Subject: Machine to print and mill large plastic parts

Our customers make casting moulds, furniture and sculpture. Today they print a large part on one machine, move it to a second and spend hours lining it up again. Please design a gantry machine that prints from plastic pellets and then mills the cooled part in the same set-up. We expect to sell 20 a year.

Printed parts measure up to 2100 x 1800 mm, are 1200 mm high and weigh up to 800 kg. Milling must reach the top of parts 1000 mm high, and milled sizes should hold ±0.3 mm per metre. Our cutters have 12 mm shanks for ER20 collets, and push sideways with up to 250 N. Both tools should travel at 300 mm/s or more in plan.

Pellets are 1 to 5 mm across, arrive damp, and weigh about 0.65 kg per litre. We need 15 kg/h at the nozzle, a store of at least 80 kg, and plastics that are processed at up to 400 °C. The surface under the part should reach 100 °C within half an hour.

With everything at the ends of its travel and all doors shut, the machine must stay within 4.8 m wide, 4.7 m long and 5.3 m high. Pellet storage and drying may stand on the floor behind it. Without these and without pellets it may weigh 7 t at most, as our floors allow no more.

Sites have 380 V three-phase, and can spare 60 kW for everything including drying. There is compressed air at 6 bar and chilled water, both in 8 mm tube.

The operator stands at the front right. He must see the work, be screened from chips beside the tool, and still be able to get at the part. The site fences off the rest.

**Design reasoning**

**What the brief asks of the frame**

The largest part needs clamps beside it and room for the cutter to run out, so I make the table 2400 x 2000. I design for 1000 kg on it, a side force of 300 N at the cutter, and 200 bar in the melt.

**Design decisions**

1. **The part moves, the gantry stands.** A moving gantry would be shorter, but columns, beam and head come to an estimated 2.7 t. The table with 1000 kg on it is about 1.7 t. It needs a bed 4080 long, which the 4.7 m allow.

2. **One ram carries both tools.** A second saddle, 820 wide like the first, would bring the width from 4.32 m to over 5.1 m, and the limit is 4.8. So the extruder is fixed in the ram and the router spindle hangs on an air slide beside it. Raised, the cutter is 47 above the nozzle; lowered, 152 below it. The tools stand 120 apart across the machine. The saddle therefore travels 2550 between buffers, so that each tool covers all 2400.

3. **A closed beam.** The head weighs about 660 kg and hangs 430 in front of the beam's middle: 6.5 kN x 0.43 m = 2.8 kN m of twist. A closed section resists twist many times better than an open one of the same plates. The beam is a box 402 x 648 with a 20 face, 10 walls and seven diaphragms.

4. **Racks in plan, a screw for the lift.** A 40 ball screw for the saddle's travel may turn at only about 750 rpm before it whips. At a lead of 10, 300 mm/s needs 1800. A lead of 25 would need only 720, but then the 1 kW motor pushes with just 3.18 N m x 2π / 0.025 m = 800 N. A rack with a gearbox gives 2.5 kN, whatever its length. The table gets module 3 and 2000 rpm / 20 x π x 90 = 470 mm/s; the saddle gets module 2 and 375 mm/s. A jack screw sets each pinion's mesh. The ram has a 40 x 10 ball screw in the plane of its two rails.

5. **No balance cylinder on the ram.** There is no room for one of full stroke. The 3 kW motor gives about 8.1 kN against an estimated 4.8 kN for the ram with its pellets and lines, and a spring-set brake holds the ram at rest. The coupling is keyed on both sides, so it doesn't rely on its clamps alone. People reach under the ram, so spring-set clamps on its rails must also hold it alone, with 1.5 x 4.8 = 7.2 kN because its weight is estimated; their room in the saddle has to be worked out.

6. **A heated table that may grow.** Two aluminium plates 20 thick lie on phenolic spacers, which keep the heat from the steel grid. Each plate is located by one screw, and the other screws' slots point at it. The farthest screw is 1257 away, where the plate moves 1257 x 0.0000236 x 100 = 3.0 over 100 K. The slots allow 3, and the screws have 0.5 of play besides. Eight 3 kW mats heat 259 kg of aluminium by 80 K in 259 x 900 x 80 / 24000 = 780 s, before losses.

7. **A short screw extruder.** The screw is 31.9 across with a lead of 32. Its feed channel is 5.95 deep, so that 5 mm pellets enter; the metering channel is 2.7 deep. Drag flow at 100 rpm is ½π²D²Nh sinφ cosφ, about 24 l/h, or roughly 20 kg/h. Melt pressure pushes the screw up with 20 N/mm² x 804 mm² = 16 kN, which a thrust bearing takes. A start in stiff melt at 269 N m puts 16T/πd³ = 171 N/mm² on the 20 root.

8. **Hot below, cold above.** Barrel and screw are of nitriding steel. A narrow stainless spider separates the barrel's flange from the feed housing. That housing is aluminium, because it must lead the remaining heat to the cooling water before pellets stick in the throat.

9. **The operator's side.** A steel shield with a polycarbonate window slides back 800 between right column and cabinet. Opening it stops motion but leaves the heat on, so a print can go on afterwards.

**Making about 20 a year**

- Bed, table, columns, beam, saddle and ram: sawn box sections and cut plate of S235, welded. Iron castings would need large patterns for few pieces. Rail seats are milled after welding, so they stand proud as separate pads.
- Bed: two sections, milled separately and doweled together. The front rails bridge the joint.
- Covers, trays and cabinet: laser-cut and folded, with inside radii equal to the sheet.
- Extruder screw: milled on five axes, since it is too slender to chase on a lathe without a travelling steady. Its root radii of 6.5 let a 12 ball mill cut the whole channel. Even so it takes an estimated nine hours.
- Barrel: gun-drilled, turned, nitrided and honed.
- Funnels and bin lid: spun, with rounded corners.
- Bought: rails, racks, ball screw, motors, gearboxes, spindle, cylinder, heaters, valve, drag chains, controls and dryer.

**Assembly**

1. Join and level the bed; fit trays, rails and rack.
2. Set the table grid with its drive on six roller blocks, then insulation, heated plates and skirts.
3. Bolt on the columns, square and dowel them, then the beam likewise; fit the beam's rails and rack.
4. Build saddle and ram on the bench; grind the shims behind the ram's blocks to the measured gaps.
5. Hang the head on the beam, add spindle and extruder, then chains.
6. Lay the head's hoses, fit shield and cabinet, then cables and covers. Measure the offset between the tools.

**Check against the brief**

- Printed size: met. Both tools cover 2400 x 2000. At its upper switch the nozzle is 1353 above the plates, and parts pass under the saddle's covers with 1396.
- Milling 1000 high: met for the top, as the lowered cutter rises to 1200. The cutter stands out only 50, so deeper vertical walls need a longer one, or milling between stages of printing.
- 800 kg: met by calculation. With 1000 kg spread over the table, the four bearers sag about 0.15 between the rails, and the runners under them about 0.1 between the blocks. The table's 1.7 t put 2.1 kN on each bearer's end, so the runners bear 2100 x 225 / (150 x 20² / 6) = 47 N/mm² and yield at 225.
- ±0.3 per metre: to be tested. With ram and spindle down, 300 N bends the ram alone by FL²(L+a)/3EI = 300 x 1530² x 2168 / (3 x 210000 x 1.9·10⁷) = 0.13; slide, saddle and beam add to that, and their share has to be worked out. Mesh play and gearbox add up to 0.08.
- Side force of 250 N: met by the drives, which give 2.5 kN or more in plan, but missed by the spindle, which limits the cut first: its 0.87 N m are 145 N at the edge of a 12 cutter. It must give 250 N x 0.006 m = 1.5 N m, which 2.2 kW do at 14000 rpm, and stay 80 across, as barrel and cover leave no room for a thicker one. Whether such a spindle is sold has to be checked, and a heavier one may need a stronger slide.
- 300 mm/s: met, 375 on the slower axis.
- ER20, 12 shank: met by nose and collet, which the stronger spindle must keep.
- 15 kg/h: to be tested; back pressure will take some of the 20. If too little is left, the screw must turn faster; its drive allows 2000 / 12 = 167 rpm.
- Pellets of 1 to 5: met for the large ones, with 5.95 in the feed channel. Missed for the small ones: the air holes in the bin's pot are 2.5, so finer pellets trickle out there. The pot needs a mesh sleeve with openings below 1; the dryer's draught through it is to be tested.
- 400 °C: the heaters are rated for 450. The barrel head's seal at that heat is to be tested. Its screws should keep about 40 kN against 20 kN from the melt.
- Table at 100 °C in half an hour: to be tested; 13 minutes without losses.
- Store of 80 kg: met, 140 l x 0.65 = 91 kg. The dryer is bought.
- Damp pellets: not shown. The dryer's 100 kg last 100 / 15 = 6.7 h; its maker must confirm that this dries every plastic to be printed.
- Size: met, 4.32 wide of 4.8, 4.18 long of 4.7 with the table fully forward, and 4.80 high of 5.3 with the ram up.
- 7 t: 6.0 t estimated, to be weighed.
- 60 kW: met. Table 24, barrel 4.4, drives and spindle 10.7, dryer 8: 47 kW.
- Air and water in 8 tube: met, air unit and water unions take 8 hose.
- Screening: met beside the tool, where the shield stands up to 2104 above the floor and reaches 629 in front of the cutter. The shield ends 1 m in front of the column, and the table passes the columns with about 90, so the site's fence is essential. It must start at the shield's front edge and leave bin and dryer outside, so that they can be filled during a print; a safety switch on its gate must stop all motion.
- Sight and reach: met. The window, 525 wide, is beside both tools. With the table run forward to its switch and the shield then opened, the plates end 175 in front of it.

Three more trade-offs remain. The lowest 157 of the ram's travel is run at 20 mm/s, because the nozzle ends only 3 above the plates when cold. The lowered cutter stops 7.5 above the plates, so the foot of a part stays as printed; whether customers can use it so has yet to be asked. And the nozzle is changed hot, from below. That needs a long spanner which also holds the nozzle, so that hands stay clear of the melt.

None of the changes named above is in the model yet, and its release waits for all of them.

design.py (build123d, millimetres) builds the pieces and their assembly, and ends with product, the parts list, where each made piece names the folder of its shop programs. Part 1 of 15:

FILE: design.py
"""Hybrid pellet printer and router: a table that runs under a fixed gantry, with extruder and spindle in one ram."""
import cmath
import math
from collections import namedtuple
from functools import cache
from itertools import accumulate, combinations

from build123d import *


# ---------------------------------------------------------------- Sizes
# A pair is a span (from, to). Places are in the product's frame; on the head, x counts from the ram's middle.

# Catalogue units
Rail = namedtuple("Rail", "wide high waist pitch screw hole head sink top gap flange_w body_w flange_t long steel along across thread")
RAIL_45 = Rail(45, 38, 32, 52.5, 12, 14, 20, 17, 60, 8, 120, 84, 15, 153, 106, 80, 100, 12)
RAIL_35 = Rail(34, 29, 25, 80, 8, 9, 14, 12, 48, 7.5, 100, 68, 18, 112, 80, 62, 82, 10)
RAIL_25 = Rail(23, 22, 16.6, 60, 6, 7, 11, 9, 36, 5.5, 70, 47, 14, 84, 58, 45, 57, 8)
Flanged = namedtuple("Flanged", "square circle screw spigot spigot_h flange shaft shaft_l key tap long back")  # back: the encoder's width, or the longest motor shaft
SERVO_1000 = Flanged(80, 90, 6, 70, 3, 8, 19, 35, 6, 6, 165, 76)
SERVO_1500 = Flanged(130, 145, 8, 110, 6, 12, 22, 55, 8, 6, 156, 90)
SERVO_3000 = Flanged(130, 145, 8, 110, 6, 12, 24, 65, 8, 6, 208, 90)
SERVO_BRAKED = SERVO_3000._replace(long=236)
GEARBOX_90 = Flanged(90, 100, 6, 80, 10, 8, 22, 48, 6, 8, 127, 42)
GEARBOX_115 = Flanged(115, 130, 8, 110, 12, 10, 32, 65, 10, 12, 166, 67)
RATIOS = {"Table": 20, "Saddle": 25, "Extruder": 12}
PINION_TEETH, BACKLASH, SET_SCREW = 30, 0.04, (6, 10)
MESH_TRAVEL, JACK_SCREW, JACK_LUG, JACK_OUT, JACK_GAP = 1, (8, 20), (30, 35, 12), 22, 7  # a gearbox slides toward its rack, and a screw sets it there
HUB_WALL, HUB_SEAT, SHAFT_COLLAR = 14, 7, (-30, -15)
Rack = namedtuple("Rack", "module side teeth screw")
TABLE_RACK, BEAM_RACK, RACK_PITCH = Rack(3, 29, 244, 8), Rack(2, 24, 428, 6), 125
Chain = namedtuple("Chain", "high wide inner_h inner_w radius bend pin")  # bend: degrees from link to link
TABLE_CHAIN, SADDLE_CHAIN, RAM_CHAIN = Chain(35, 119, 25, 103, 75, 56, 16), Chain(50, 95, 35, 75, 100, 41, 20), Chain(68, 230, 45, 200, 100, 41, 20)
CHAIN_TAB, CHAIN_TAB_T, CHAIN_END_L, CHAIN_INSERT, CHAIN_TIE = 60, 4, 48, (40, 16), 120  # insert: its place and depth; tie: from the last pivot
LINK_PITCH, LINK_LIP, LINK_PLAY, LINK_SHIFT = 70, 3, 0.2, 2.5  # shift: the passage lies outside the pivots
SUPPORT_W, SUPPORT_H, SUPPORT_AXIS, SUPPORT_EAR, SUPPORT_HOLES, JOURNAL = 128, 89, 51, 78, 102, 30  # BK30 and BF30
Damper = namedtuple("Damper", "d long stud block axis")  # block: the one that carries it, wide, long and high; axis: over that block's foot
SADDLE_BUFFER, TABLE_BUFFER = Damper(40, 38, 8, (40, 45, 55), 35), Damper(50, 47, 12, (40, 45, 80), 55)
BUFFER_STUD_L, BUFFER_TAP_L = 20, 24
Port = namedtuple("Port", "d pitch core long deep")  # long: the fitting's thread; deep: the port's
G_EIGHTH = Port(9.73, 0.907, 8.8, 6, 9)
ELBOW_H, ELBOW_REACH, NIPPLE_OUT, GLAND_H = 15, 23.5, 12, 18
OIL_LINE, OIL_MAIN, PILOT_HOSE, HOSE, PELLET_HOSE, PELLET_BORE = 4, 6, 6, 8, 30, 25
SENSOR_D, SENSOR_THREAD, SENSOR_L, SENSOR_NUT_H, SENSOR_GAP, SENSOR_LEAD = 12, 42, 60, 6, 1.5, 10  # lead: it trips so far before the buffer
DOWEL_D, DOWEL_L, DOWEL_HOLE, DOWEL_TAP = 12.012, 30, 12, (6, 12)  # 12 m6 in 12 H7; a puller screws into its outer end
PITCH = {4: 0.7, 5: 0.8, 6: 1, 8: 1.25, 10: 1.5, 12: 1.75, 16: 2, 20: 2.5, 24: 3}
CLEAR = {4: 4.5, 5: 5.5, 6: 6.6, 8: 9, 10: 11, 12: 13.5, 16: 17.5, 20: 22}
CAP_HEAD = {4: (7, 3), 5: (8.5, 4), 6: (10, 5), 8: (13, 6), 10: (16, 8), 12: (18, 10), 16: (24, 14), 20: (30, 17)}  # across, key
BUTTON_HEAD = {5: (9.5, 3), 6: (10.5, 4), 8: (14, 5), 10: (17.5, 6)}
TUBE_CORNER = 1.5  # outside radius of hot-finished box sections, in walls
SHEET, STOUT, THICK = 2, 3, 5  # covers; brackets and floors; plate that is tapped, leant or trodden on
EDGE_STRIP = (2, 8)  # the rubber's wall, and how far it laps the sheet
EDGE_BREAK = 0.3  # every cut edge is broken so before coating; it is drawn on the outer plates and panels only
RELIEF_EDGE = 10  # shorter edges lie in the reliefs of bends
PRESS_FIT = 0.01  # the middle of k5 under a bearing's turning ring
KEY_H, KEY_SEAT = 7, 4  # DIN 6885, 8 wide: its height, and its depth in the shaft
SHOULDER_H = 4  # the milled edge that a rail is pushed against
HOOK_HOLE = 6  # a sheet hangs by it in the paint booth

# Bed
BED_HALF, BED_Z = 895, (90, 490)
BED_FRONT, BED_JOINT = -2878, -1580
BED_REAR = 1200
BULKHEAD_T, BULKHEAD_LOW, END_COVER_LOW, JOINT_T = 10, 40, 60, 20  # low: above the bed's underside
JOINT_BOLT_PITCH, JOINT_BOLT_Z, JOINT_DOWEL_SPAN = 430, (150, 310), 1100
END_EDGE_X, END_EDGE_Z, END_TROUGH_X, END_TROUGH_Z, END_RIDGE_Z = 868, (220, 440), 382, (198, 326), 418  # the end cover's screws
FRONT_BAY, REAR_BAY = (BED_FRONT + BULKHEAD_T, BED_JOINT - JOINT_T), (BED_JOINT + JOINT_T, BED_REAR - BULKHEAD_T)
SIDE_W, SIDE_WALL = 150, 8
BED_INNER = BED_HALF - SIDE_W
LIFTING_Y, LIFTING_Z, LIFTING_GRID, LIFTING_D = (-2692, -1727, -1465, 1010), 338, (132, 160), 20
CROSS_W, CROSS_H, CROSS_WALL, TROUGH_Z = 150, 250, 6, 365
RIDGE_X, RIDGE_W, RIDGE_H = -47, 60, 80
RIDGE_TOP = TROUGH_Z + RIDGE_H
TROUGH_OFF, TROUGH_HALF, TRAY_RUN, TRAY_RISE, TRAY_GAP = 355, 270, 54, 72, 6
FRONT_TRAYS, REAR_TRAYS, TRAY_SCREW_X, TRAY_T = 2, 4, 80, 4  # thick enough to stand on
TABLE_RAIL_X, PAD_X, PAD_T = 800, (BED_INNER, 875), 20
TABLE_RAIL_Z = BED_Z[1] + PAD_T
FRONT_RAIL, REAR_RAIL = (-2830, -1465), (-1465, 950)
RACK_X, RACK_START, RACK_Z = (-30, -1), -1300, 455
RACK_SEAT_X, RACK_SEAT_Y, RACK_SHOULDER = (-101, -1), (-1375, 1095), 20
STOP_X, STOP_Z = -75, RACK_Z + TABLE_BUFFER.axis
FOOT_Y, FOOT_OUT, FOOT_D, FOOT_STUD, FOOT_TOP = (-2725, -1745, -1480, -660, 1100), 75, 100, 24, 165
LUG_L, LUG_W, LUG_T, LUG_RIB, LUG_RIB_TIPS = 130, 140, 25, (115, 120, 70), (30, 10)
TOE_Z, TOE_OUT, TOE_FALL, TOE_LIP, TOE_SLOT = 215, 155, 43, 22, (135, 52)
FRONT_TOE, REAR_TOE = (-2850, -1582), (-1578, -545)
FRONT_SLOTS, REAR_SLOTS = [-2693 + 173 * k for k in range(7)], [-1405 + 185 * k for k in range(5)]
BASE_X, BASE_Y, OUTRIGGER_Y = (1600, 1750), (-550, 520), (-465, 435)
BASE_HATCH_AT, BREATHER_AT, BREATHER_D = (-300, -30), (290, -60), 12  # from the middle of their tubes
SEAT_Y, SEAT_W, SEAT_T = (-540, 510), 60, 40
STEP_FRONT, STEP_CORNER, STEP_H = -1255, 1200, 70
CONDUIT_AT, CONDUIT_D, CONDUIT_WALL, SENSOR_POST, TABLE_SENSOR_Z = (-250, 250), 76.1, 2.9, (8, 30, 80), 510

# Table
TABLE_W, TABLE_D, TABLE_TOP, BUILD_T = 2400, 2000, 800, 20
TABLE_TRAVEL = (-1925, 115)  # between the buffers
TABLE_BLOCK_Y = (-705, 0, 705)
RUNNER_W, RUNNER_T, RUNNER_Z = 150, 20, TABLE_RAIL_Z + RAIL_45.top
BEARER, BEARER_Y, BEARER_L, BEARER_CAP = 100, (-930, -350, 350, 930), 2392, 8
BEARER_Z, GRID_WALL = RUNNER_Z + RUNNER_T, 5
JOIST, JOIST_X, JOIST_Z = 60, (-1160, -600, 0, 600, 1160), BEARER_Z + BEARER
BUILD_SCREW_Y, SPACER_W, SPACER_L, JOIST_PAD_T = (-975, -490, -35, 35, 490, 975), 30, 1990, 10
SPACER_Z = (JOIST_Z + JOIST + JOIST_PAD_T, TABLE_TOP - BUILD_T)
PLATE_WASHER, PLATE_SPRINGS, PLATE_HEAD_H, PLATE_SINK = (20, 2), (18, 3), 5, 11  # across and high, under each plate screw's head
INSULATION_T, ACCESS_D, FIXTURE_PITCH, FIXTURE_SHIFT, FIXTURE_TAP = 25, 20, 220, 20, (6, 15)
MAT, MAT_X, MAT_Y, MAT_GLAND_PITCH, BED_GLAND_PITCH = (500, 880, 2), (300, 880), 520, 34, 26
SKIRT_X, SKIRT_Y, SKIRT_Z, SKIRT_CORNER = 1206, 1055, (592, 798), 45
SKIRT_SCREW_X, SKIRT_SCREW_Z, SKIRT_LUG, COMB_T = (-1060, -530, 0, 530, 1060), 615, 30, 20
TABLE_PINION_Y, TABLE_GEARBOX_X, DRIVE_PLATE_T, DRIVE_PLATE_Y, DRIVE_PLATE_DROP, TABLE_GUARD_DEEP = 760, 33, 20, (660, 880), 70, 66
DOG_W, DOG_T, DOG_Z, DOG_STRUT_Z = 60, 40, (486, 740), 640
DOG_Y = (670, BEARER_Y[-1] - (BEARER + DOG_T) / 2)  # the rear one is welded to the rear bearer too
TABLE_CHAIN_Y, TABLE_LINKS, TRAY_TIE_Y, TRAY_WAY_Y, TRAY_WAY, STIRRUP_W = (130, 985), (0.5, 19), 40, -80, (124, 144, 25), 150  # the fixed mouth and the last pivot
PLATE_GROWTH, MAT_LEAD_D, MAT_LEAD_Y, TERMINAL_BOX, TERMINAL_BOX_X = 3, 25, 120, (300, 80, 75), -400
PLATE_EARTH_Y, FRAME_EARTH_X, RING_LUGS = 55, -120, 2  # the earth screws, and the ring lugs under each
TABLE_OILER_Y, RUNNER_TIE_Y, TIE_HOLE, TABLE_ROD_Y = 520, (-480, 220), 6, (215, 260)

# Columns and beam
COLUMN_X, COLUMN_W, COLUMN_Y, COLUMN_Z, COLUMN_T = 1490, 380, (-540, -50), (555, 2155), 12
COLUMN_PLATE_W, COLUMN_PLATE_T, COLUMN_BOLT_X = 500, 25, 220
COLUMN_FOOT_Y, COLUMN_CAP_Y = (-545, 545), (-555, -40)
FOOT_BOLT_Y, CAP_BOLT_Y = (-490, -170, 150, 470), (-480, -320, -160)
GUSSET_H, GUSSET_L, GUSSET_T = 805, 585, 10
HATCH_Y, HATCH_Z, HATCH, HATCH_WAY, HATCH_CORNER, HATCH_HOLES = -290, 1770, 225, 170, 20, 200
DIAPHRAGM_WINDOW, HAND_HOLE, HAND_HOLE_X, HOIST_X, HOIST_BOSS, HOIST_TAP = (220, 420), (260, 180), (325, 975, 1500), 1000, (60, 30), 20
BEAM_HALF, BEAM_Y, BEAM_Z = 1998, (-520, -118), (2240, 2888)
BEAM_FACE_T, BEAM_T, DIAPHRAGM_T, DIAPHRAGM_X = 20, 10, 10, (-1993, -1300, -650, 0, 650, 1300, 1993)
WAY_Z, WAY_SPAN, BEAM_RAIL_X, BEAM_RAIL_L, BEAM_PAD_W = 2570, 440, 80, 3360, 60
BEAM_RAIL_Y = BEAM_Y[0] - PAD_T
BEAM_RACK_START, BEAM_RACK_Y, BEAM_SEAT_Z, BEAM_STOP_Z = -1600, -552, (2496, 2526), 2660
GUIDE_Y, GUIDE_HALF, GUIDE_LIP, GUIDE_LEG, GUIDE_L, END_POST, END_HOOK = -660, 370, 35, 95, BEAM_HALF - 4, 53, (-75, 350)
GUIDE_SCREW_PITCH, GUIDE_SCREW_IN = 600, 15
BELLOWS_Y, BELLOWS_FOLDS, BELLOWS_FRAME, BELLOWS_SCREW_Y = (-657, -600), 27, 5, -642
BELLOWS_END_Z, BELLOWS_SADDLE_Z = (-300, -100, 100, 300), (-300, -190, -100, 100, 190, 300)  # the screws of its two frames
SADDLE_CHAIN_X, SADDLE_CHAIN_Y, SADDLE_LANE_Y, SADDLE_LINKS = -5, -455, -462, (1, 23)  # the fixed mouth; links that never lift, and those that roll
RAM_CHAIN_X, RAM_CHAIN_Y, RAM_LINKS = -100, -270, (7, 36)

# Saddle
HEAD_X, SADDLE_TRAVEL = -60, (-1140, 1410)  # between the buffers
SADDLE_HALF, SADDLE_H, SADDLE_PLATE_H, SADDLE_T, SADDLE_BLOCK_X = 410, 620, 640, 25, 330
SADDLE_BACK = BEAM_RAIL_Y - RAIL_35.top
SADDLE_FACE = SADDLE_BACK - SADDLE_T
CHEEK_T, CHEEK_Y, CHEEK_Z, RAM_BLOCK_Z, SHIM_T = 20, (-815, -663), (2260, 3045), (2337, 2975), 3
SADDLE_RIB, SADDLE_RIB_Z, CHEEK_TIES = (115, 190, 12), (2460, 2680), ((-688, 2540), (-688, 2770), (-673, 2920))
SADDLE_PINION_X, SADDLE_PINION_Z, SADDLE_GEARBOX_Y, GEARBOX_RECESS = -338, 2560, -600, (96, 8)
NUT_Z, NUT_BRACKET_W, NUT_BRACKET_H = 2860, 110, 58
NUT_D, NUT_L, NUT_FLANGE_D, NUT_FLANGE_T, NUT_FLATS, NUT_CIRCLE = 63, 83, 93, 14, 70, 78  # ball nut 40
BRIDGE_T, BRIDGE_H, CHAIN_BRACKET_X = 25, 60, (-120, 90)
NUT_BRACKET_BOLTS, NUT_BRACKET_FRONT, BRIDGE_BOLT_PITCH, SADDLE_GUARD_DEEP = (80, 32), -42, 30, 52
SADDLE_DOG_L, OIL_WAY_X, OIL_WAY_D, SADDLE_EYE_X, SADDLE_EYE = 50, 200, 30, 150, (12, 26)
SADDLE_COVER_X, SADDLE_COVER_Y, SADDLE_COVER_Z, SADDLE_COVER_CORNER, SADDLE_COVER_SLOPE = 208, (-950, -664), (2196, 3074), 67, 153
POST_X, POST_Z, POST_D, POST_STUD, POST_STUD_L, POST_RELIEF, TOMMY_D, TOMMY_IN = 293, (2337, 2867), 20, 12, 20, (9.4, 4), 6, 40
SADDLE_VENT_X, SADDLE_VENT_Z, SADDLE_VENT_PITCH, SADDLE_VENT_GRID, SADDLE_VENT_D, RAIL_ROOM = 288, 2557, 21, (5, 5), 10, 4

# Ram
RAM_TRAVEL = (-1262, 98)  # from the steel stop, on which the cold nozzle stays 3 over the plates, to the buffer
RAM_LIMITS = (-1105, 88)  # where the sensors trip; at the lower one the lowered cutter is 7.5 over the plates
RAM_Z, RAM_HALF, RAM_AXIS_Y, RAM_TUBE, RAM_TUBE_WALL = (2110, 4440), 198, -749, 100, 6
RAM_BACK = RAM_AXIS_Y - SUPPORT_AXIS  # the face plate's inner side
RAM_PLATE_T, RAM_PAD_W, RAM_RAIL_Z = 15, 70, (2120, 4440)
RAM_FACE = RAM_BACK - RAM_PLATE_T
RAM_TOP_T, RAM_TOP_Y, MOTOR_SEAT = 20, (-830, -678), (134, 5)  # seat: wide and deep
BALL_SCREW_D, BALL_SCREW_LEAD, SLEEVE_L, SLEEVE_D, STOP_BORE, STOP_FLANGE_T, COUPLING_KEY_L = 40, 10, 110, 62, 48, 6, 25
FIXED_Z = NUT_Z + NUT_FLANGE_T - RAM_TRAVEL[0] + SLEEVE_L - 2  # the screw's upper shoulder
FREE_Z = NUT_Z + NUT_FLANGE_T - NUT_L - RAM_TRAVEL[1] - SLEEVE_L - 16  # the lower bearing's middle
COVER_HALF, COVER_Y, COVER_Z, COVER_CORNER = 200, (-978, -774), (2107, 3700), 27
WEDGE_TOP, WEDGE_HALF, COVER_SEAM = 4287, 111, 0.5
COVER_SCREW_Y, COVER_LUG_Z, COVER_SCREW_OFF = -854, (2467, 2777, COVER_Z[1], 4066), 17
COVER_SCREW_Z = [z - COVER_SCREW_OFF for z in COVER_LUG_Z[:3]], [COVER_LUG_Z[2] + COVER_SCREW_OFF, COVER_LUG_Z[3] - COVER_SCREW_OFF]
CORNER_HOLE_Z, CORNER_HOLE_D, STEM_HOLE_D = 2434, 14, 34
SIDE_SLOT, SIDE_SLOT_AT = (14, 28), (-936, 2354)
SIGHT_X, SIGHT_Z, SIGHT = 105, 3256, (50, 262)
FLAP_X, FLAP_Z, FLAP = 102, 2575, (100, 302)
VENT_Z, VENT_PITCH, VENT_GRID, VENT_D = 3796, (25.5, 30), (9, 5), 12
CAP_HALF, CAP_Y, CAP_Z, CAP_CORNER, CAP_SLOPE = 405, (-1102, -678), (4440, 4700), 75, 135
LAMP_Z, LAMP = 4643, (240, 18)
MAST_X, MAST_TOP, MAST_T, MAST_CORNER, CAP_NOTCH_X, CAP_SCREW_X, CAP_SCREW_Z = (-345, 245), 4692, 8, 90, (-300, 200), (-325, 225), (4545, 4670)
ARM_X, ARM_Z, SHELF_X, SHELF_Z, SHELF_H = (-300, 150), (4500, 4685), (-290, -15), 4595, 65
RAM_SENSOR_X, FLAG, COUPLING_GUARD_W, COUPLING_GUARD_Z, RAM_EYE = (122, 158), (20, 30, 3), 212, (4250, 4438), 16

# Extruder: sizes from the nozzle's tip upward
EXTRUDER_X, EXTRUDER_Y, NOZZLE_Z, BEAD_H, BARREL_GROWTH = -15, -898, 2065, 2, 1.5  # growth: at 250 C
NOZZLE_L, NOZZLE_D, NOZZLE_FLATS, NOZZLE_BORE, NOZZLE_LAND, MELT_BORE = 35, 46, 41, 5, 12, 12
NOZZLE_THREAD, NOZZLE_PITCH, NOZZLE_THREAD_Z, NOZZLE_NECK, NOZZLE_SEAT = 24, 1.5, (3, 15), 21.5, 20
BARREL_HEAD_Z, HEAD_SPIGOT, HEAD_CIRCLE, HEAD_THREAD_L, FEED_SPIGOT, SPIGOT_H = 2100, 40, 54, 16, 44, 4
BARREL_Z, BARREL_D, BARREL_BORE, BARREL_FLANGE_D, BARREL_FLANGE_T, BARREL_CIRCLE = (2144, 2600), 70, 32, 120, 20, 96
ZONES, ZONE_PITCH, HEATER_W, HEATER_T, HEATER_GAP, HEATER_LUG, HEATER_Z, HEATER_BOX, JACKET_T = 4, 130, 120, 12, 4, 7, 2160, (42, 45), 10
HEAD_HEATER_Z, HEAD_HEATER_W, HEAD_HEATER_BOX, HEATER_HOLE, RUPTURE_TURN = 2102, 40, (22, 30), 18, 60  # the rupture plug looks at the ram's plate
BREAK_RING, BREAK_ARM, BREAK_PAD = 58, 8, 22
FEED_Z, FEED_HALF, FEED_EAR, FEED_BOLT_X, FEED_BOLT_Z = (2608, 2728), 60, 16, 73, (2625, 2711)
WATER_Y, WATER_Z, HOUSING_SPIGOT, SHAFT_SEAL = 46, 2653, 90, (47, 7)
THROAT_Z, THROAT_ANGLE, PIPE_D, PIPE_BORE, PIPE_PITCH, PIPE_THREAD_L = 2629, 45, 41.9, 34, 2.309, 14  # G1 1/4
TUBE_D, THROAT_D, THROAT_FLOOR = 42, 30, 8
HOUSING_Z, QUILL_Z, QUILL_D, QUILL_NUT_H, THRUST_Z, RADIAL_Z = (2728, 2878), (2732, 2863), 50, 14, 2746, 2798
HOUSING_D, HOUSING_FLANGE, HOUSING_BORE, GREASE_Z, QUILL_COLLAR, QUILL_RELIEF, RADIAL_D, RADIAL_W = 100, 148, 60, 2783, 70, (47.7, 3), 80, 16  # 6010
THRUST_D, THRUST_H, THRUST_BALL, THRUST_BALLS, THRUST_BORE = 78, 22, 11.9, 15, 78.2  # 51210; its seat ring is free to centre itself on the balls
FLIGHT_Z, FLIGHT_LEAD, FLIGHT_TURNS, FLIGHT_W, SCREW_D = 2152, 32, 16, 3, 31.9
METERING_ROOT, FEED_ROOT, METERING_TURNS, TRANSITION_TURNS, ROOT_RADIUS, TIP_L, SHANK_D, SHANK_L = 26.5, 20, 5, 6, 6.5, 27, 24, 58
VALVE_X, VALVE_Z, VALVE_L, VALVE_STEM, STEM_SQUARE, LEVER_L, LEVER_W, LEVER_T = 118, 2823, 96, 100, 10, 185, 26, 6
RECEIVER_D, RECEIVER_Z, RECEIVER_CONE_Z, LEVEL_SLOT, WINDOW_ARC = 126, (3060, 3560), 2930, 24, 50
LEVEL_AT, LEVEL_D, LEVEL_IN, STUB_L, CUFF_L = (-10, -40), 18, 40, 50, 40

# Router head
SPINDLE_X, SPINDLE_Y, SPINDLE_Z, SPINDLE_D, SPINDLE_L, SPINDLE_NOSE = -135, -911, 2204, 80, 200, 42
CUTTER_D, CUTTER_L, CUTTER_OUT = 12, 90, 50
COLLET_D, COLLET_L, COLLET_NECK, COLLET_GROOVE, COLLET_GAUGE, COLLET_SLIT = 21, 31.5, 17.4, (4.8, 7.6), 11.2, 0.6  # ER20, from its front
CHUCK_MOUTH, CHUCK_DEEP, CHUCK_THREAD, CHUCK_THREAD_L, COLLET_NUT_D, COLLET_NUT_L, ROTOR_D = 20, 26.5, 25, 13.5, 34, 19, 28  # ER20
SLIDE_STROKE, SLIDE_RAIL_Z, SLIDE_BLOCK_Z = 200, (2115, 2595), (2365, 2535)
CARRIER_Z, CARRIER_T, CLAMP_W, CLAMP_H, CLAMP_BOLTS, CLAMP_EAR = (2215, 2595), 15, 120, 80, (100, 50), 18
CARRIER_W, CLAMP_BACK, CLAMP_GAP, ROD_LUG_T, ROD_LUG_FRONT, LUG_HOSES = 80, (84, 50), 1, 22, -48, ((-31, -39), (32, -17))
CARRIER_RIB, CARRIER_WIDE_L, CARRIER_TOE, SLIDE_STOP, SLIDE_TRAVEL = (22, 20, 200), 210, (14, 20), (20, 40, 15), SLIDE_STROKE - 0.5  # the toe lands before the piston does
CYLINDER_Y, CYLINDER_Z, CYLINDER_BOLTS, CYLINDER_SEAT_T, LUG_BOLT_SPAN, ROD_NUT_H = -890, 2626, 32.5, 12, 50, 5

# Oil, air, water and pellets
TIE_PITCH, TIE_SLOT, TIE_BRIDGE_H, TIE_BRIDGE_L, WIDE_BRIDGE, NARROW_BRIDGE = 20, (5, 12), 15, (-30, 15), 9, 5
RAM_LANES, SEPARATOR = {"hose": (3, 40, 40), "signal": (0, 19, 19), "power": (-3, 26, 30)}, (16, 3)  # in the ram's chain: the tongue of the tie bridge, the bundle's size, the lane's width
HOSE_BUNDLE = RAM_LANES["hose"][1]
TOP_BEND_LINKS = 4  # the lines slide freely through these
LACING_D, LACING_L, RAM_ROD_Y = 10, 1660, -850
GUARD_GAP, GUARD_FLANGE, OILER_BAR, OILER_PITCH, BRUSH_PORT = 6, 28, 20, 18, 8
PUMP_AT, AIR_UNIT_AT, GROMMET_AT, GROMMET_D, UNION_X, UNION_Z, UNION_D = (-1545, 1542), (-1600, 1900), (-1490, 1740), 60, -1385, (1680, 1740), 16
FLOW_SWITCH, STOP_BOX, STOP_BOX_AT = (26, 70), (68, 53), (-1408, 1400)
AIR_VALVE_AT, COLUMN_TIE_Z, RAM_TIES, DRYER_OUTLET_X, DRYER_PORT_Z = (-130, 3400), (900, 1950), ((-80, 4270), (20, 3760)), -1430, 110

# Cabinet, shield and what stands behind
CABINET_X, CABINET_Y, CABINET_Z, DOOR_T, DOOR_GAP = (1750, 2220), (-520, 445), (660, 2142), 20, 4
PIVOT_IN, PIVOT_D, PIVOT_BOSS_D, DOOR_END_GAP, DOOR_SWING = 11, 8, 18, 3, 100
SEAL_W, SEAL_T, SEAL_LIP, SEAL_LEG, WIPER = 8, 6, 5.5, (6, 2.5), (7, 4)
STAY_W, STAY_ARM, STAY_POST, STAY_BOSS_D, STAY_PIN_D, STAY_PIN_L, STAY_PLAY = 16, 300, (2110, -80), 24, 6, 12, 0.3
LATCH_Y, LATCH_Z, LATCH_L = 226, 926, 165
CAM_W, CAM_T, CAM_TIP, CAM_RAMP, HOOK_Y, HOOK_T, HOOK_JAW = 30, 4, 1.5, 10, 395, 8, 12  # tip: what the lead-in leaves; ramp: degrees
BRACKET_L, BRACKET_LOW, BRACKET_TOE, BRACKET_T, BRACKET_BAR = 322, 380, 50, 8, (60, 15)
LOUVRE_X, LOUVRE_Y, LOUVRE_W, LOUVRE_H = (1950, 2015, 2080, 2145), (15, 425), 44, 16
DUCT_X, DUCT_Y, DUCT_TOP, DUCT_CORNER, DUCT_HOOK = (1755, 1925), (-500, 135), 2465, 65, (90, 20)
SCREEN, DISPLAY, SCREEN_AT, SCREEN_TURN, VESA = (485, 295, 36), (432, 238), (2083, -667, 1633), 16, 100
SCREEN_BOLTS, SCREEN_BOLT_X, SCREEN_SOCKET_X, SCREEN_SOCKET_Y, CABINET_BOLT_X = (60, 90), -15, -150, (-100, -73, -46), (70, 292)
STATION_X, STATION_Z, STATION_W, STATION_D = 2019, (1247, 1470), 114, 35
STOP_BUTTON_Z, RESET_Z, LAMP_BUTTON_X, LAMP_BUTTON_Z, DEVICE_HOLE = 1345, 1284, 2051, 1418, 22.5
BUTTON_X, BUTTON_Z, KEY_AT, PENDANT_AT = (1962, 2012, 2062), 1190, (1872, 1216), (2082, 1022)
USB_AT, PENDANT_MAGNET, PENDANT_MAGNET_AT = (-472, 1360), (40, 10), (0, 15)
SHIELD_X, SHIELD_Y, SHIELD_Z, SHIELD_CORNER = (1700, 1740), (-1540, -230), (614, 2104), 98
WINDOW_Y, WINDOW_H, WINDOW_POINT, PANE_T = (-1310, -785), 1000, 133, 6
SHIELD_TRAVEL, SHIELD_SLIDE_Z, SHIELD_SLIDE_L, SHIELD_TRACK_Y, SHIELD_BAR = 800, (720, 1998), 1100, -535, (1050, 40, 6)
BOW_Y, BOW_Z, BOW_L, BOW_OUT = -1510, 1150, 540, 62
BIN_AT, BIN_W, BIN_Z, BIN_LID_D, BIN_LID_TOP = (1408, 1815), 535, (30, 992), 490, 1075
DRYER_X, DRYER_Y, DRYER_DECK, DRYER_TOWER = (-2040, -1230), (1500, 2690), 945, 770
DRYER_H, DRYER_LID, DRYER_DOOR, DRYER_GRILLE, DRYER_PANEL = 1950, (520, 25), (690, 760), (420, 240, 30), (260, 160)

# Electrics. Places on the mounting plate count from its middle, toward the rear and upward.
TRUNK_W, TRUNK_D, TRUNK_WALL, TRUNK_RIM, FINGER_W, FINGER_PITCH, TAP_PITCH = 80, 100, 2, 7, 12, 20, 50
TRUNK_U, TRUNK_V, RISER_U, RISER_V, TRUNK_SCREW_SPAN, TOP_HAT_SCREW_PITCH = (-400, 340), (200, -180, -520), 382, (-560, 340), 480, 340
TOP_HAT, TOP_HAT_V, DRIVE_V, DRIVE_GAP, DRIVE_EAR, EARTH_BAR_AT = (35, 27, 7.5, 1), (10, -350), 360, 25, 15, (150, -635)  # DIN rail 35 x 7.5
MAIN_SWITCH, MAIN_SWITCH_AT, MAINS_GLAND_AT, MAINS_GLAND_D, MAINS_CABLE_D, FAN_AT, FAN_CUT = (100, 100, 80), (2100, 1200), (2110, 260), 50, 34, (2025, 830), 224
SCREEN_GROMMET_AT, SCREEN_GROMMET_D, INTERLOCK_D, INTERLOCK_L, INTERLOCK_Z, SHIELD_INTERLOCK_Y, EARTH_Z = (1930, 1560), 40, 18, 40, 1950, -495, 820
HEAD_BOX, HEAD_BOX_AT, HEAD_GLAND_PITCH = (64, 150, 45), (140, 2350), 32
CODED_MAGNET, SHIELD_MAGNET_T, DOOR_MAGNET_T = (25, 88, 4), 3, 15  # each ends 3 before its switch

STEEL, PANEL, STAINLESS, ALUMINIUM = "mild steel S235", "steel DC01", "stainless steel 304", "aluminium 6061-T6"
LIGHT, DARK = "#d9dadb paint", "#353638 paint"
LEFT, RIGHT, FRONT, BACK, DOWN, UP = (-1, 0, 0), (1, 0, 0), (0, -1, 0), (0, 1, 0), (0, 0, -1), (0, 0, 1)
SIDES = (-1, 1)
ON, UNDER = (Align.CENTER, Align.CENTER, Align.MIN), (Align.CENTER, Align.CENTER, Align.MAX)
CUT = Mode.SUBTRACT


# ---------------------------------------------------------------- Parts list
PIECES, AT, BODY = {}, {}, {}  # by piece: its entry in product, the places of its copies, the body of each copy


def enter(name, entry, at, body):
    """Adds copies of a piece to the parts list, and gives their names."""
    at = at if isinstance(at, list) else [at]
    PIECES[name] = entry
    AT.setdefault(name, []).extend(at)
    BODY.setdefault(name, []).extend(body if isinstance(body, list) else [body] * len(at))
    return copies(name)[-len(at):]


def made(name, material, finish, at, body="frame", **more):
    return enter(name, {"folder": name.lower().replace(" ", "_"), "material": material, "finish": finish, **more}, at, body)


def bought(name, sold_as, material, finish, grams, at, body="frame", **more):
    return enter(name, {"bought": sold_as, "material": material, "finish": finish, "grams": grams, **more}, at, body)


def copies(*names):
    return [f"{name}-{k + 1}" for name in names for k in range(len(AT[name]))]


def placed(places, piece):
    return [place * piece for place in places]


def thread(d, start, end, male=False, pitch=None):
    return {"male": male, "d": d, "pitch": pitch or PITCH[d], "from": list(start), "to": list(end)}


# ---------------------------------------------------------------- Places and patterns
def mid(span):
    return (span[0] + span[1]) / 2


def size(span):
    return span[1] - span[0]


def about(width, centre=0):
    return centre - width / 2, centre + width / 2


def aim(point, way, across=None):
    """A place at the point, with its z along way and its x along across."""
    return Location(Plane(point, x_dir=across or (BACK if way[0] else RIGHT), z_dir=way))


def row(length, pitch):
    count = int(length // pitch)
    return [(k - (count - 1) / 2) * pitch for k in range(count)]


def corners(along, across):
    return [(a * along / 2, b * across / 2) for a in SIDES for b in SIDES]


def circle_of(diameter, angles=(45, 135, 225, 315)):
    return [(diameter / 2 * math.cos(math.radians(a)), diameter / 2 * math.sin(math.radians(a))) for a in angles]


def spots(places, pattern, height=0):
    """The pattern's points at that height on each of the places."""
    return [place * Pos(x, y, height) for place in places for x, y in pattern]


FLIP = Rot(180, 0, 0)
HEAD = Pos(HEAD_X, 0, 0)


# ---------------------------------------------------------------- Features, used inside BuildPart
def block(x, y, z, mode=Mode.ADD):
    with Locations((mid(x), mid(y), mid(z))):
        Box(abs(size(x)), abs(size(y)), abs(size(z)), mode=mode)


def rod(d, z, at=((0, 0),), mode=Mode.ADD, plane=Plane.XY):
    """Cylinders over the span z along the plane's normal, at these points of the plane."""
    with Locations(*[Location(plane) * Pos(x, y, mid(z)) for x, y in at]):
        Cylinder(d / 2, abs(size(z)), mode=mode)


def bore(d, z, at=((0, 0),), plane=Plane.XY):
    rod(d, z, at, CUT, plane)


def outline(points, plane=Plane.XY):
    return Face(Wire.make_polygon([plane.from_local_coords(p) for p in points]))


def prism(points, span, plane=Plane.XY, mode=Mode.ADD):
    extrude(outline(points, plane.offset(span[0])), amount=size(span), dir=plane.z_dir, mode=mode)


def turned(profile, mode=Mode.ADD):
    """Revolves (diameter, z) points about z."""
    revolve(outline([(d / 2, z) for d, z in profile], Plane.XZ), Axis.Z, mode=mode)


def rounded(wide, high, radius, span, plane=Plane.XY, at=((0, 0),), mode=Mode.ADD, turn=0):
    with BuildSketch(plane.offset(span[0])) as sketch:
        with Locations(*at):
            RectangleRounded(wide, high, radius, rotation=turn)
    extrude(sketch.sketch, amount=size(span), dir=plane.z_dir, mode=mode)


def octagon(wide, high, corner):
    x, y = wide / 2, high / 2
    return [(x, corner - y), (x, y - corner), (x - corner, y), (corner - x, y), (-x, y - corner), (-x, corner - y), (corner - x, -y), (x - corner, -y)]


def hexagon(across, span, mode=Mode.ADD):
    prism(circle_of(across / math.cos(math.pi / 6), range(0, 360, 60)), span, mode=mode)


def drill_point(d):
    """The height of the cone that a twist drill leaves."""
    return d / 2 / math.tan(math.radians(59))


def nipples(mouths, tube):
    """Tube fittings on a bought unit; each place is a mouth, z outward."""
    for mouth in mouths:
        rod(tube + 4, (-NIPPLE_OUT - 1, 0), plane=Plane(mouth))
        bore(tube, (-NIPPLE_OUT, 0), plane=Plane(mouth))


def glands(mouths, across):
    """Cable glands on a bought box, drawn shut."""
    for mouth in mouths:
        prism(circle_of(across / math.cos(math.pi / 6), range(0, 360, 60)), (-GLAND_H, -5), Plane(mouth))
        rod(across - 3, (-5, 0), plane=Plane(mouth))


def box_tube(wide, high, wall, length, plane):
    rounded(wide, high, TUBE_CORNER * wall, about(length), plane)
    rounded(wide - 2 * wall, high - 2 * wall, (TUBE_CORNER - 1) * wall, about(length), plane, mode=CUT)


def strip(points, span, plane):
    """The flat faces along an open line, for fold(); the metal lies to the left of the line."""
    ends = [[plane.from_local_coords((*p, z)) for z in span] for p in points]
    return [Face(Wire.make_polygon([a[0], b[0], b[1], a[1]])) for a, b in zip(ends, ends[1:])]


def skin(form, *open_ways):
    """The faces of a form, without those that look these ways."""
    return [f for f in form.faces() if all(f.normal_at().dot(Vector(way)) < 0.999 for way in open_ways)]


def fold(faces, t, neighbours=()):
    """Sheet t thick behind flat faces: bent with inside radius t at their longest common edges, with an open seam at the others.
    It meets its neighbours, the faces of other sheets, edge to edge for a corner weld."""
    own, faces = len(faces), [*faces, *neighbours]
    normals, points = [f.normal_at() for f in faces], [[Vector(v) for v in f.vertices()] for f in faces]
    common = [(i, j, [p for p in points[i] if any((p - q).length < 1e-4 for q in points[j])]) for i, j in combinations(range(len(faces)), 2)]
    common = sorted((c for c in common if len(c[2]) == 2), key=lambda c: -round((c[2][1] - c[2][0]).length, 3))
    flats, family, bends = list(faces), list(range(len(faces))), []
    for i, j, (start, end) in common:
        along = (end - start).normalized()
        inward = {k: normals[k].cross(along) * math.copysign(1, normals[k].cross(along).dot(faces[k].center() - start)) for k in (i, j)}
        angle, convex, bent = normals[i].get_angle(normals[j]), inward[j].dot(normals[i]) < 0, family[i] != family[j] and j < own
        back = (convex + bent) * t * math.tan(math.radians(angle / 2)) + (0 if bent or j >= own else 0.2)
        for k in (i, j):
            flats[k] = flats[k].split(Plane(start + inward[k] * back, z_dir=inward[k]))
        if bent:
            family = [family[i] if f == family[j] else f for f in family]
            bends.append((i, j, start, end, along, inward, back, angle, convex))
    solids = [Solid.extrude(flat, normal * -t) for flat, normal in zip(flats[:own], normals)]
    bend_ends = [point for bend in bends for point in bend[2:4]]
    for i, j, start, end, along, inward, back, angle, convex in bends:
        reach = [[(Vector(v) - start).dot(along) for v in flats[k].vertices() if abs((Vector(v) - start).dot(inward[k]) - back) < 1e-4] for k in (i, j)]
        relief = [1.5 * t * (sum((p - q).length < 1e-4 for q in bend_ends) > 1) for p in (start, end)]  # where two bends meet
        reach.append([relief[0] or -math.inf, (end - start).length - relief[1] if relief[1] else math.inf])
        a, b = (start + inward[i] * back + along * s for s in (max(map(min, reach)), min(map(max, reach))))
        section = Face(Wire.make_polygon([a, b, b - normals[i] * t, a - normals[i] * t]))
        axis = Axis(a + normals[i] * (-2 * t if convex else t), normals[i].cross(normals[j]))
        solids.append(Solid.revolve(section, angle, axis))
    add(solids)


def cut_edges(face, sheet):
    """The outline and openings of one of a sheet's broad faces, without bends, their reliefs and round holes."""
    bends = sheet.faces().filter_by(GeomType.CYLINDER).edges().filter_by(GeomType.LINE)
    return face.edges().filter_by(lambda e: e.length > RELIEF_EDGE and not e.is_closed and e not in bends)


def broad_faces(sheet, t):
    return sheet.faces().filter_by(GeomType.PLANE).filter_by(lambda f: 2 * f.area > t * f.outer_wire().length)


def break_edges(sheet, t, edges=cut_edges):
    """Chamfers these edges on both sides of the sheet, t thick, that is being built. With deburred=False, a piece's function leaves them as the laser does."""
    chamfer([edge for face in broad_faces(sheet, t) for edge in edges(face, sheet)], EDGE_BREAK)


# ---------------------------------------------------------------- Screws
STANDARD = {"Cap screw": "ISO4762", "Button screw": "ISO7380"}


class Screws:
    """Like screws of one joint. Each place is where a head bears, z outward; grip is what they pass freely, sink the counterbore's depth.
    Those that ride on an axis or turn with a shaft are set with medium thread locker, but for the hot end's and the earth screws."""

    def __init__(self, kind, d, length, grip, places, body="frame", sink=0, **grade):
        self.kind, self.d, self.length, self.grip, self.places, self.sink, self.sink_d = kind, d, length, grip, places, sink, CAP_HEAD[d][0] + 2
        entry = {"bought": f"{STANDARD[kind]} M{d}x{length}", "finish": "blackened steel", **grade}
        self.copies = enter(f"{kind} M{d}x{length}", entry, places, body)

    def hole(self):
        """Counterbore, clearance hole and tapped hole in one."""
        d, clear, deep = self.d, CLEAR[self.d], self.length + 3 * PITCH[self.d]
        mouth = [(0, 0), (clear, 0)]
        if self.sink:
            mouth = [(0, self.sink), (self.sink_d, self.sink), (self.sink_d, 0), (clear, 0)]
        with BuildPart() as hole:
            turned([*mouth, (clear, -self.grip), (d, -self.grip), (d, -deep), (0, -deep)])
        return hole.part

    def on(self, name):
        """The screws' places as each copy of that piece sees them."""
        places = [at.inverse() * place for at in AT[name] for place in self.places]
        return list({tuple(round(v, 2) + 0 for v in (*p.position, *p.z_axis.direction)): p for p in places}.values())


class Dowels(Screws):
    """Dowels across one joint, reamed in once it is lined up. Each place lies in the joint's face; grip is the thickness above it."""

    def __init__(self, grip, places):
        self.kind, self.d, self.length, self.sink = "Dowel", DOWEL_HOLE, DOWEL_L / 2, grip
        self.places = places
        self.copies = bought("Dowel", "hardened dowel pin 12 m6 x 30 with pulling thread and air flat, steel, ISO 8735", "bearing steel", "ground steel", 24, places)

    def hole(self):
        with BuildPart() as hole:
            rod(self.d, (-self.length - 5, self.sink))
        return hole.part


class PlateScrews(Screws):
    """Each presses a wide washer on a heated plate through two disc springs, with 1.3 kN, so that the plate can slide under it."""

    def __init__(self, grip, places):
        self.kind, self.d, self.length, self.grip, self.places, self.sink, self.sink_d = "Plate screw", 8, 40, grip, places, PLATE_SINK, PLATE_WASHER[0] + 1
        self.copies = bought(self.kind, "low-head socket screw M8 x 45 with two captive disc springs 18 x 1.25 and hardened washer 20 x 2", "steel", "blackened steel", 27, places, "table",
                             threads=[thread(self.d, (0, 0, 0), (0, 0, -self.length), True)])


def make_plate_screw():  # screw, springs and washer are one here
    across, key = CAP_HEAD[BUILD_SCREWS.d]
    seat = PLATE_WASHER[1] + PLATE_SPRINGS[1]
    with BuildPart() as screw:
        rod(BUILD_SCREWS.d, (-BUILD_SCREWS.length, 0))
        rod(PLATE_WASHER[0], (0, PLATE_WASHER[1]))
        rod(PLATE_SPRINGS[0], (0, seat))
        rod(across, (0, seat + PLATE_HEAD_H))
        hexagon(key - 1, (seat + 1, seat + PLATE_HEAD_H), CUT)
    return screw.part


def make_dowel():
    with BuildPart() as pin:
        Cylinder(DOWEL_D / 2, DOWEL_L)
        chamfer(pin.edges().filter_by(GeomType.CIRCLE), 1)
        bore(DOWEL_TAP[0], (DOWEL_L / 2 - DOWEL_TAP[1], DOWEL_L / 2))
        block((DOWEL_D / 2 - 0.2, DOWEL_D), about(DOWEL_D), about(DOWEL_L), CUT)  # lets the air out of a blind hole
    return pin.part


def drill(piece, name, *joints):
    """Gives the piece that is being built its holes for these screws."""
    room = piece.part.bounding_box()
    for screws in joints:
        hole = screws.hole()
        add([h for h in (place * hole for place in screws.on(name)) if not h.bounding_box().wrapped.IsOut(room.wrapped)], mode=CUT)


@cache
def make_screw(kind, d, length):
    across, key = (CAP_HEAD if kind == "Cap screw" else BUTTON_HEAD)[d]
    top = d if kind == "Cap screw" else 0.55 * d
    with BuildPart() as screw:
        rod(d, (-length, 0))
        rod(across, (0, top))
        if kind == "Button screw":
            fillet(screw.edges().sort_by(Axis.Z)[-1], 0.45 * d)
        with BuildSketch(Plane.XY.offset(top)):
            RegularPolygon(key / 2, 6, major_radius=False)
        extrude(amount=-0.4 * d, mode=CUT)
    return screw.part


def lever_screw(place, body):
    """Its flange spans the square hole of a lever or cam."""
    bought("Lever screw", "button flange screw ISO 7380-2, M6 x 10, with locking patch", "stainless steel", "stainless", 4, place, body, threads=[thread(6, (0, 0, 0), (0, 0, -10), True)])


def make_lever_screw():
    with BuildPart() as screw:
        add(make_screw("Button screw", 6, 10))
        rod(13.6, (0, 0.8))
    return screw.part


# ---------------------------------------------------------------- Catalogue units
def rail_section(kind, play=0):
    w, n, h = kind.wide / 2 + play, kind.waist / 2 + play, kind.high
    half = [(w, 0), (w, 0.45 * h), (n, 0.58 * h), (n, 0.68 * h), (w, 0.8 * h), (w, 0.95 * h + play), (w - 0.05 * h, h + play)]
    return half + [(-y, z) for y, z in half[::-1]]


def profile_rail(kind, length):
    with BuildPart() as rail:
        prism(rail_section(kind), about(length), Plane.YZ)
        with Locations(*[(x, 0, kind.high) for x in row(length, kind.pitch)]):
            CounterBoreHole(kind.hole / 2, kind.head / 2, kind.sink, kind.high)
    return rail.part


def block_nipple(kind):
    return aim((kind.long / 2 + NIPPLE_OUT, 0, (kind.high + kind.top) / 2), RIGHT)


def rail_block(kind):
    with BuildPart() as carriage:
        block(about(kind.steel), about(kind.body_w), (kind.gap, kind.top))
        block(about(kind.steel), about(kind.flange_w), (kind.top - kind.flange_t, kind.top))
        block(about(kind.long), about(kind.body_w - 2), (kind.gap, kind.top - 2))  # end caps with wipers
        prism(rail_section(kind, 0.05), about(kind.long), Plane.YZ, CUT)
        bore(kind.thread, (kind.top - kind.flange_t, kind.top), corners(kind.along, kind.across))
        nipples([block_nipple(kind)], OIL_LINE)
    return carriage.part


def block_threads(kind):
    return [thread(kind.thread, (x, y, kind.top), (x, y, kind.top - kind.flange_t)) for x, y in corners(kind.along, kind.across)]


def rail_screws(name, kind, length, screw_length, body="frame"):
    grip = kind.high - kind.sink
    return Screws("Cap screw", kind.screw, screw_length, grip, spots(AT[name], [(x, 0) for x in row(length, kind.pitch)], grip), body)


def block_screws(name, kind, screw_length, grip, body, sink=0):
    return Screws("Cap screw", kind.thread, screw_length, grip, spots(AT[name], corners(kind.along, kind.across), kind.top + grip), body, sink)


def flange_screws(place, unit, length, body):
    return Screws("Cap screw", unit.screw, length, unit.flange, spots([place * FLIP], circle_of(unit.circle), unit.flange), body)


def servo_sockets(motor):
    """For power and for the encoder."""
    return [aim((0, 0.65 * motor.square, z), BACK) for z in (-0.45 * motor.long, 0.45 * motor.back - motor.long)]


def servo_case(motor):
    """Flange face on z = 0, shaft toward +z, plugs toward +y."""
    cover, bolts = 0.3 * motor.back, circle_of(motor.circle)
    with BuildPart() as case:
        prism(octagon(motor.square, motor.square, 0.06 * motor.square), (cover - motor.long, 0))
        block(about(motor.back), about(motor.back), (-motor.long, cover - motor.long))  # encoder cover
        bore(2 * CLEAR[motor.screw], (-motor.long, -motor.flange), bolts)
        rod(motor.spigot - 0.04, (0, motor.spigot_h))
        bore(CLEAR[motor.screw], (-motor.flange, 0), bolts)
        for socket in servo_sockets(motor):
            rounded(cover, cover, 3, (-0.15 * motor.square, -8), Plane(socket))
            rod(cover - 4, (-8, 0), plane=Plane(socket))
        bore(motor.shaft + 0.2, (-0.8 * motor.long, motor.spigot_h))
    return case.part


def keyed_shaft(unit, inside, key_span):
    with BuildPart() as shaft:
        rod(unit.shaft, (-inside, unit.shaft_l))
        chamfer(shaft.edges().sort_by(Axis.Z)[-1], 0.04 * unit.shaft)
        block(about(unit.key), (0, unit.shaft / 2 + 0.35 * unit.key), key_span)
        bore(unit.tap, (unit.shaft_l - 2 * unit.tap, unit.shaft_l))
    return shaft.part


def servo_shaft(motor):
    return keyed_shaft(motor, 0.75 * motor.long, about(0.6 * motor.shaft_l, 0.58 * motor.shaft_l))


def gearbox_waist(gearbox):
    return gearbox.circle - 2 * CLEAR[gearbox.screw]


def gearbox_case(gearbox, motor):
    """Output face on z = 0, shaft toward +z; the motor seats on the far end."""
    back, plate, corner = -gearbox.long, max(gearbox.square, motor.square), 0.05 * gearbox.square
    with BuildPart() as case:
        prism(octagon(gearbox.square, gearbox.square, corner), (-gearbox.flange, 0))
        prism(octagon(plate, plate, corner), (back, back + 3 * motor.screw))
        rod(gearbox_waist(gearbox), (back, 0))
        rod(gearbox.spigot - 0.04, (0, gearbox.spigot_h))
        bore(CLEAR[gearbox.screw], (-gearbox.flange, 0), circle_of(gearbox.circle))
        bore(motor.spigot, (back, back + 7))
        bore(motor.screw, (back, back + 2 * motor.screw), circle_of(motor.circle))
        bore(motor.shaft + 2 * HUB_WALL + 0.1, (back, back / 2))
        bore(11, (0, plate), plane=Plane(Pos(0, 0, back) * hub_clamp(motor)))  # for the key to the hub's screw
        bore(gearbox.shaft + 0.1, (back, gearbox.spigot_h))
        bore(gearbox.shaft + 10.1, about(size(SHAFT_COLLAR) + 0.1, mid(SHAFT_COLLAR)))
    return case.part


def gearbox_threads(gearbox, motor):
    return [thread(motor.screw, (x, y, -gearbox.long), (x, y, 2 * motor.screw - gearbox.long)) for x, y in circle_of(motor.circle)]

def gearbox_shaft(gearbox):
    with BuildPart() as shaft:
        add(keyed_shaft(gearbox, gearbox.long / 2 - 0.5, (gearbox.spigot_h + 7, gearbox.shaft_l - 5)))
        rod(gearbox.shaft + 10, SHAFT_COLLAR)  # between its bearings
    return shaft.part


def shaft_thread(unit):
    return [thread(unit.tap, (0, 0, unit.shaft_l), (0, 0, unit.shaft_l - 2 * unit.tap))]


def hub_clamp(motor):
    """The screw across the hub's slit, in the motor's frame."""
    return aim((-motor.shaft / 2 - 6, HUB_SEAT, 15), BACK)


def hub_thread(motor):
    return [thread(5, *[(hub_clamp(motor) * Pos(0, 0, -HUB_SEAT - deep)).position for deep in (0.5, 10)])]


def hub_screw(place, motor, body):
    return Screws("Cap screw", 5, 16, HUB_SEAT, [place * hub_clamp(motor)], body, sink=20)


def gearbox_hub(name, gearbox, motor, screw):
    """In the motor's frame."""
    with BuildPart() as hub:
        rod(motor.shaft + 2 * HUB_WALL, (8, gearbox.long / 2 - 0.1))
        keyed_bore(motor.shaft, motor.key, (0, gearbox.back))
        block((-motor.shaft - HUB_WALL, 0), about(1), (8, 30), CUT)
        drill(hub, name, screw)
    return hub.part


def keyed_bore(d, key, span):
    bore(d, span)
    block(about(key), (0, d / 2 + 0.4 * key), span, CUT)


def pitch_radius(rack):
    return rack.module * PINION_TEETH / 2


def rack_length(rack):
    return rack.teeth * math.pi * rack.module


def rack_holes(rack):
    return [(rack_length(rack) / 2 + x, rack.side / 3 + 1) for x in row(rack_length(rack), RACK_PITCH)]


def rack_bar(rack):
    """From x = 0, where a gap has its middle; teeth toward +y, its seat on z = 0."""
    pitch, line, lean = math.pi * rack.module, rack.side - rack.module, math.tan(math.radians(20))
    tooth = [(s * (pitch / 4 - h * rack.module * lean), line + h * rack.module) for s, h in ((-1, -1.25), (-1, 1), (1, 1), (1, -1.25))]
    teeth = [((k + 0.5) * pitch + x, y) for k in range(rack.teeth) for x, y in tooth]
    with BuildPart() as bar:
        prism([(rack_length(rack), tooth[0][1]), (rack_length(rack), 0), (0, 0), (0, tooth[0][1]), *teeth], (0, rack.side))
        with Locations(*[(x, y, rack.side) for x, y in rack_holes(rack)]):
            CounterBoreHole(CLEAR[rack.screw] / 2, CAP_HEAD[rack.screw][0] / 2 + 0.5, rack.screw + 1, rack.side)
    return bar.part


def rack_screws(name, rack, length):
    grip = rack.side - rack.screw - 1
    return Screws("Cap screw", rack.screw, length, grip, spots(AT[name], rack_holes(rack), grip), sink=rack.screw + 1)


def pinion(rack, gearbox, rolled):
    """In its gearbox's frame, with a tooth toward -y once it is rolled back by so many millimetres."""
    radius = pitch_radius(rack)
    base, root, tip = radius * math.cos(math.radians(20)), radius - 1.25 * rack.module, radius + rack.module
    involute = lambda r: math.tan(math.acos(base / r)) - math.acos(base / r)
    half = lambda r: math.pi / 2 / PINION_TEETH - BACKLASH / 2 / radius + involute(radius) - involute(max(r, base))
    flank = lambda r, side: (side * r * math.sin(half(r)), -r * math.cos(half(r)))
    radii = [base + (tip - base) * k / 4 for k in range(5)]
    with BuildSketch() as tooth:
        with BuildLine():
            for side in SIDES:
                Spline(*[flank(r, side) for r in radii])
            Line(flank(tip, -1), flank(tip, 1))
            Polyline(flank(base, -1), flank(root - 1, -1), flank(root - 1, 1), flank(base, 1))
        make_face()
    with BuildPart() as wheel:
        with BuildSketch(Plane.XY.offset(gearbox.shaft_l)):
            Circle(root)
            with PolarLocations(0, PINION_TEETH, math.degrees(rolled / radius)):
                add(tooth.sketch)
        extrude(amount=-rack.side - 2)
        rod(gearbox.shaft + 2 * SET_SCREW[1] + 2, (gearbox.spigot_h + 2, gearbox.shaft_l))
        keyed_bore(gearbox.shaft, gearbox.key, (0, gearbox.shaft_l))
        bore(SET_SCREW[0], (-SET_SCREW[1] - 2, 2), plane=Plane(set_screw_place(gearbox)))
    return wheel.part


def mesh_slot(gearbox, span, plane=Plane.XY, at=(0, 0)):
    """It guides the gearbox's spigot toward the rack, as far as the flange's holes allow."""
    with BuildSketch(plane.offset(span[0])) as sketch:
        with Locations(at):
            SlotCenterToCenter(MESH_TRAVEL, gearbox.spigot, rotation=90)
    extrude(sketch.sketch, amount=size(span), dir=plane.z_dir, mode=CUT)


def mesh_jack(face, gearbox, body):
    """Over a gearbox, on its plate's face, whose y points outward. It sets the backlash while the flange is loose, and then backs the flange against the teeth's thrust."""
    d, long = JACK_SCREW
    tip = face * Pos(0, JACK_OUT, gearbox_waist(gearbox) / 2)
    made("Jack lug", STEEL, DARK, tip * Pos(0, 0, JACK_GAP), body, threads=[thread(d, (0, 0, JACK_LUG[2]), (0, 0, 0))])
    enter("Jack screw", {"bought": f"ISO4026 M{d}x{long}", "finish": "blackened steel"}, tip * Pos(0, 0, long), body)


def make_jack_lug():
    wide, long, high = JACK_LUG
    with BuildPart() as lug:
        block(about(wide), (-JACK_OUT, long - JACK_OUT), (0, high))
        Hole(JACK_SCREW[0] / 2)
    return lug.part


def make_jack_screw():  # set with thread locker
    return grub_screw(*JACK_SCREW)


def guard_half(rack):
    return pitch_radius(rack) + rack.module + GUARD_GAP + STOUT


def guard_screws(name, rack, body):
    return Screws("Button screw", 6, 10, STOUT, spots(AT[name], [(x, guard_half(rack) + GUARD_FLANGE - 10) for x in about(40)], STOUT), body)


def brush_seat(rack, out):
    """In the guard's side, so far from the plate that carries it."""
    return aim((-guard_half(rack), 0, out), LEFT)


def brush_thread(place, male=False):
    return thread(BRUSH_PORT, place.position, (place * Pos(0, 0, -STOUT)).position, male, 1)


def pinion_guard(name, rack, deep, brush, screws):
    """A hood on the gearbox's plate, open toward the rack."""
    half, low = guard_half(rack), rack.module + GUARD_GAP - pitch_radius(rack)
    with BuildPart() as form:
        block((-half, half), (low, half), (STOUT, deep))
    with BuildPart() as guard:
        fold([*skin(form, FRONT, DOWN), *strip([(half + GUARD_FLANGE, STOUT), (half, STOUT)], (-half, half), Plane.YZ)], STOUT)
        bore(BRUSH_PORT, (-STOUT, 0), plane=Plane(brush))
        drill(guard, name, screws)
    return guard.part


def tie_slots(place, tongues, t=STOUT):
    """Slots for cable ties in sheet whose top is the place's z = 0; the lines run along y."""
    rounded(*TIE_SLOT, 2, (-t, 0), Plane(place), [(x, 0) for x in row((tongues + 1) * TIE_PITCH, TIE_PITCH)], CUT)


def set_screw_place(gearbox):
    return aim((gearbox.shaft / 2 + SET_SCREW[1], 0, gearbox.spigot_h + 7), RIGHT)
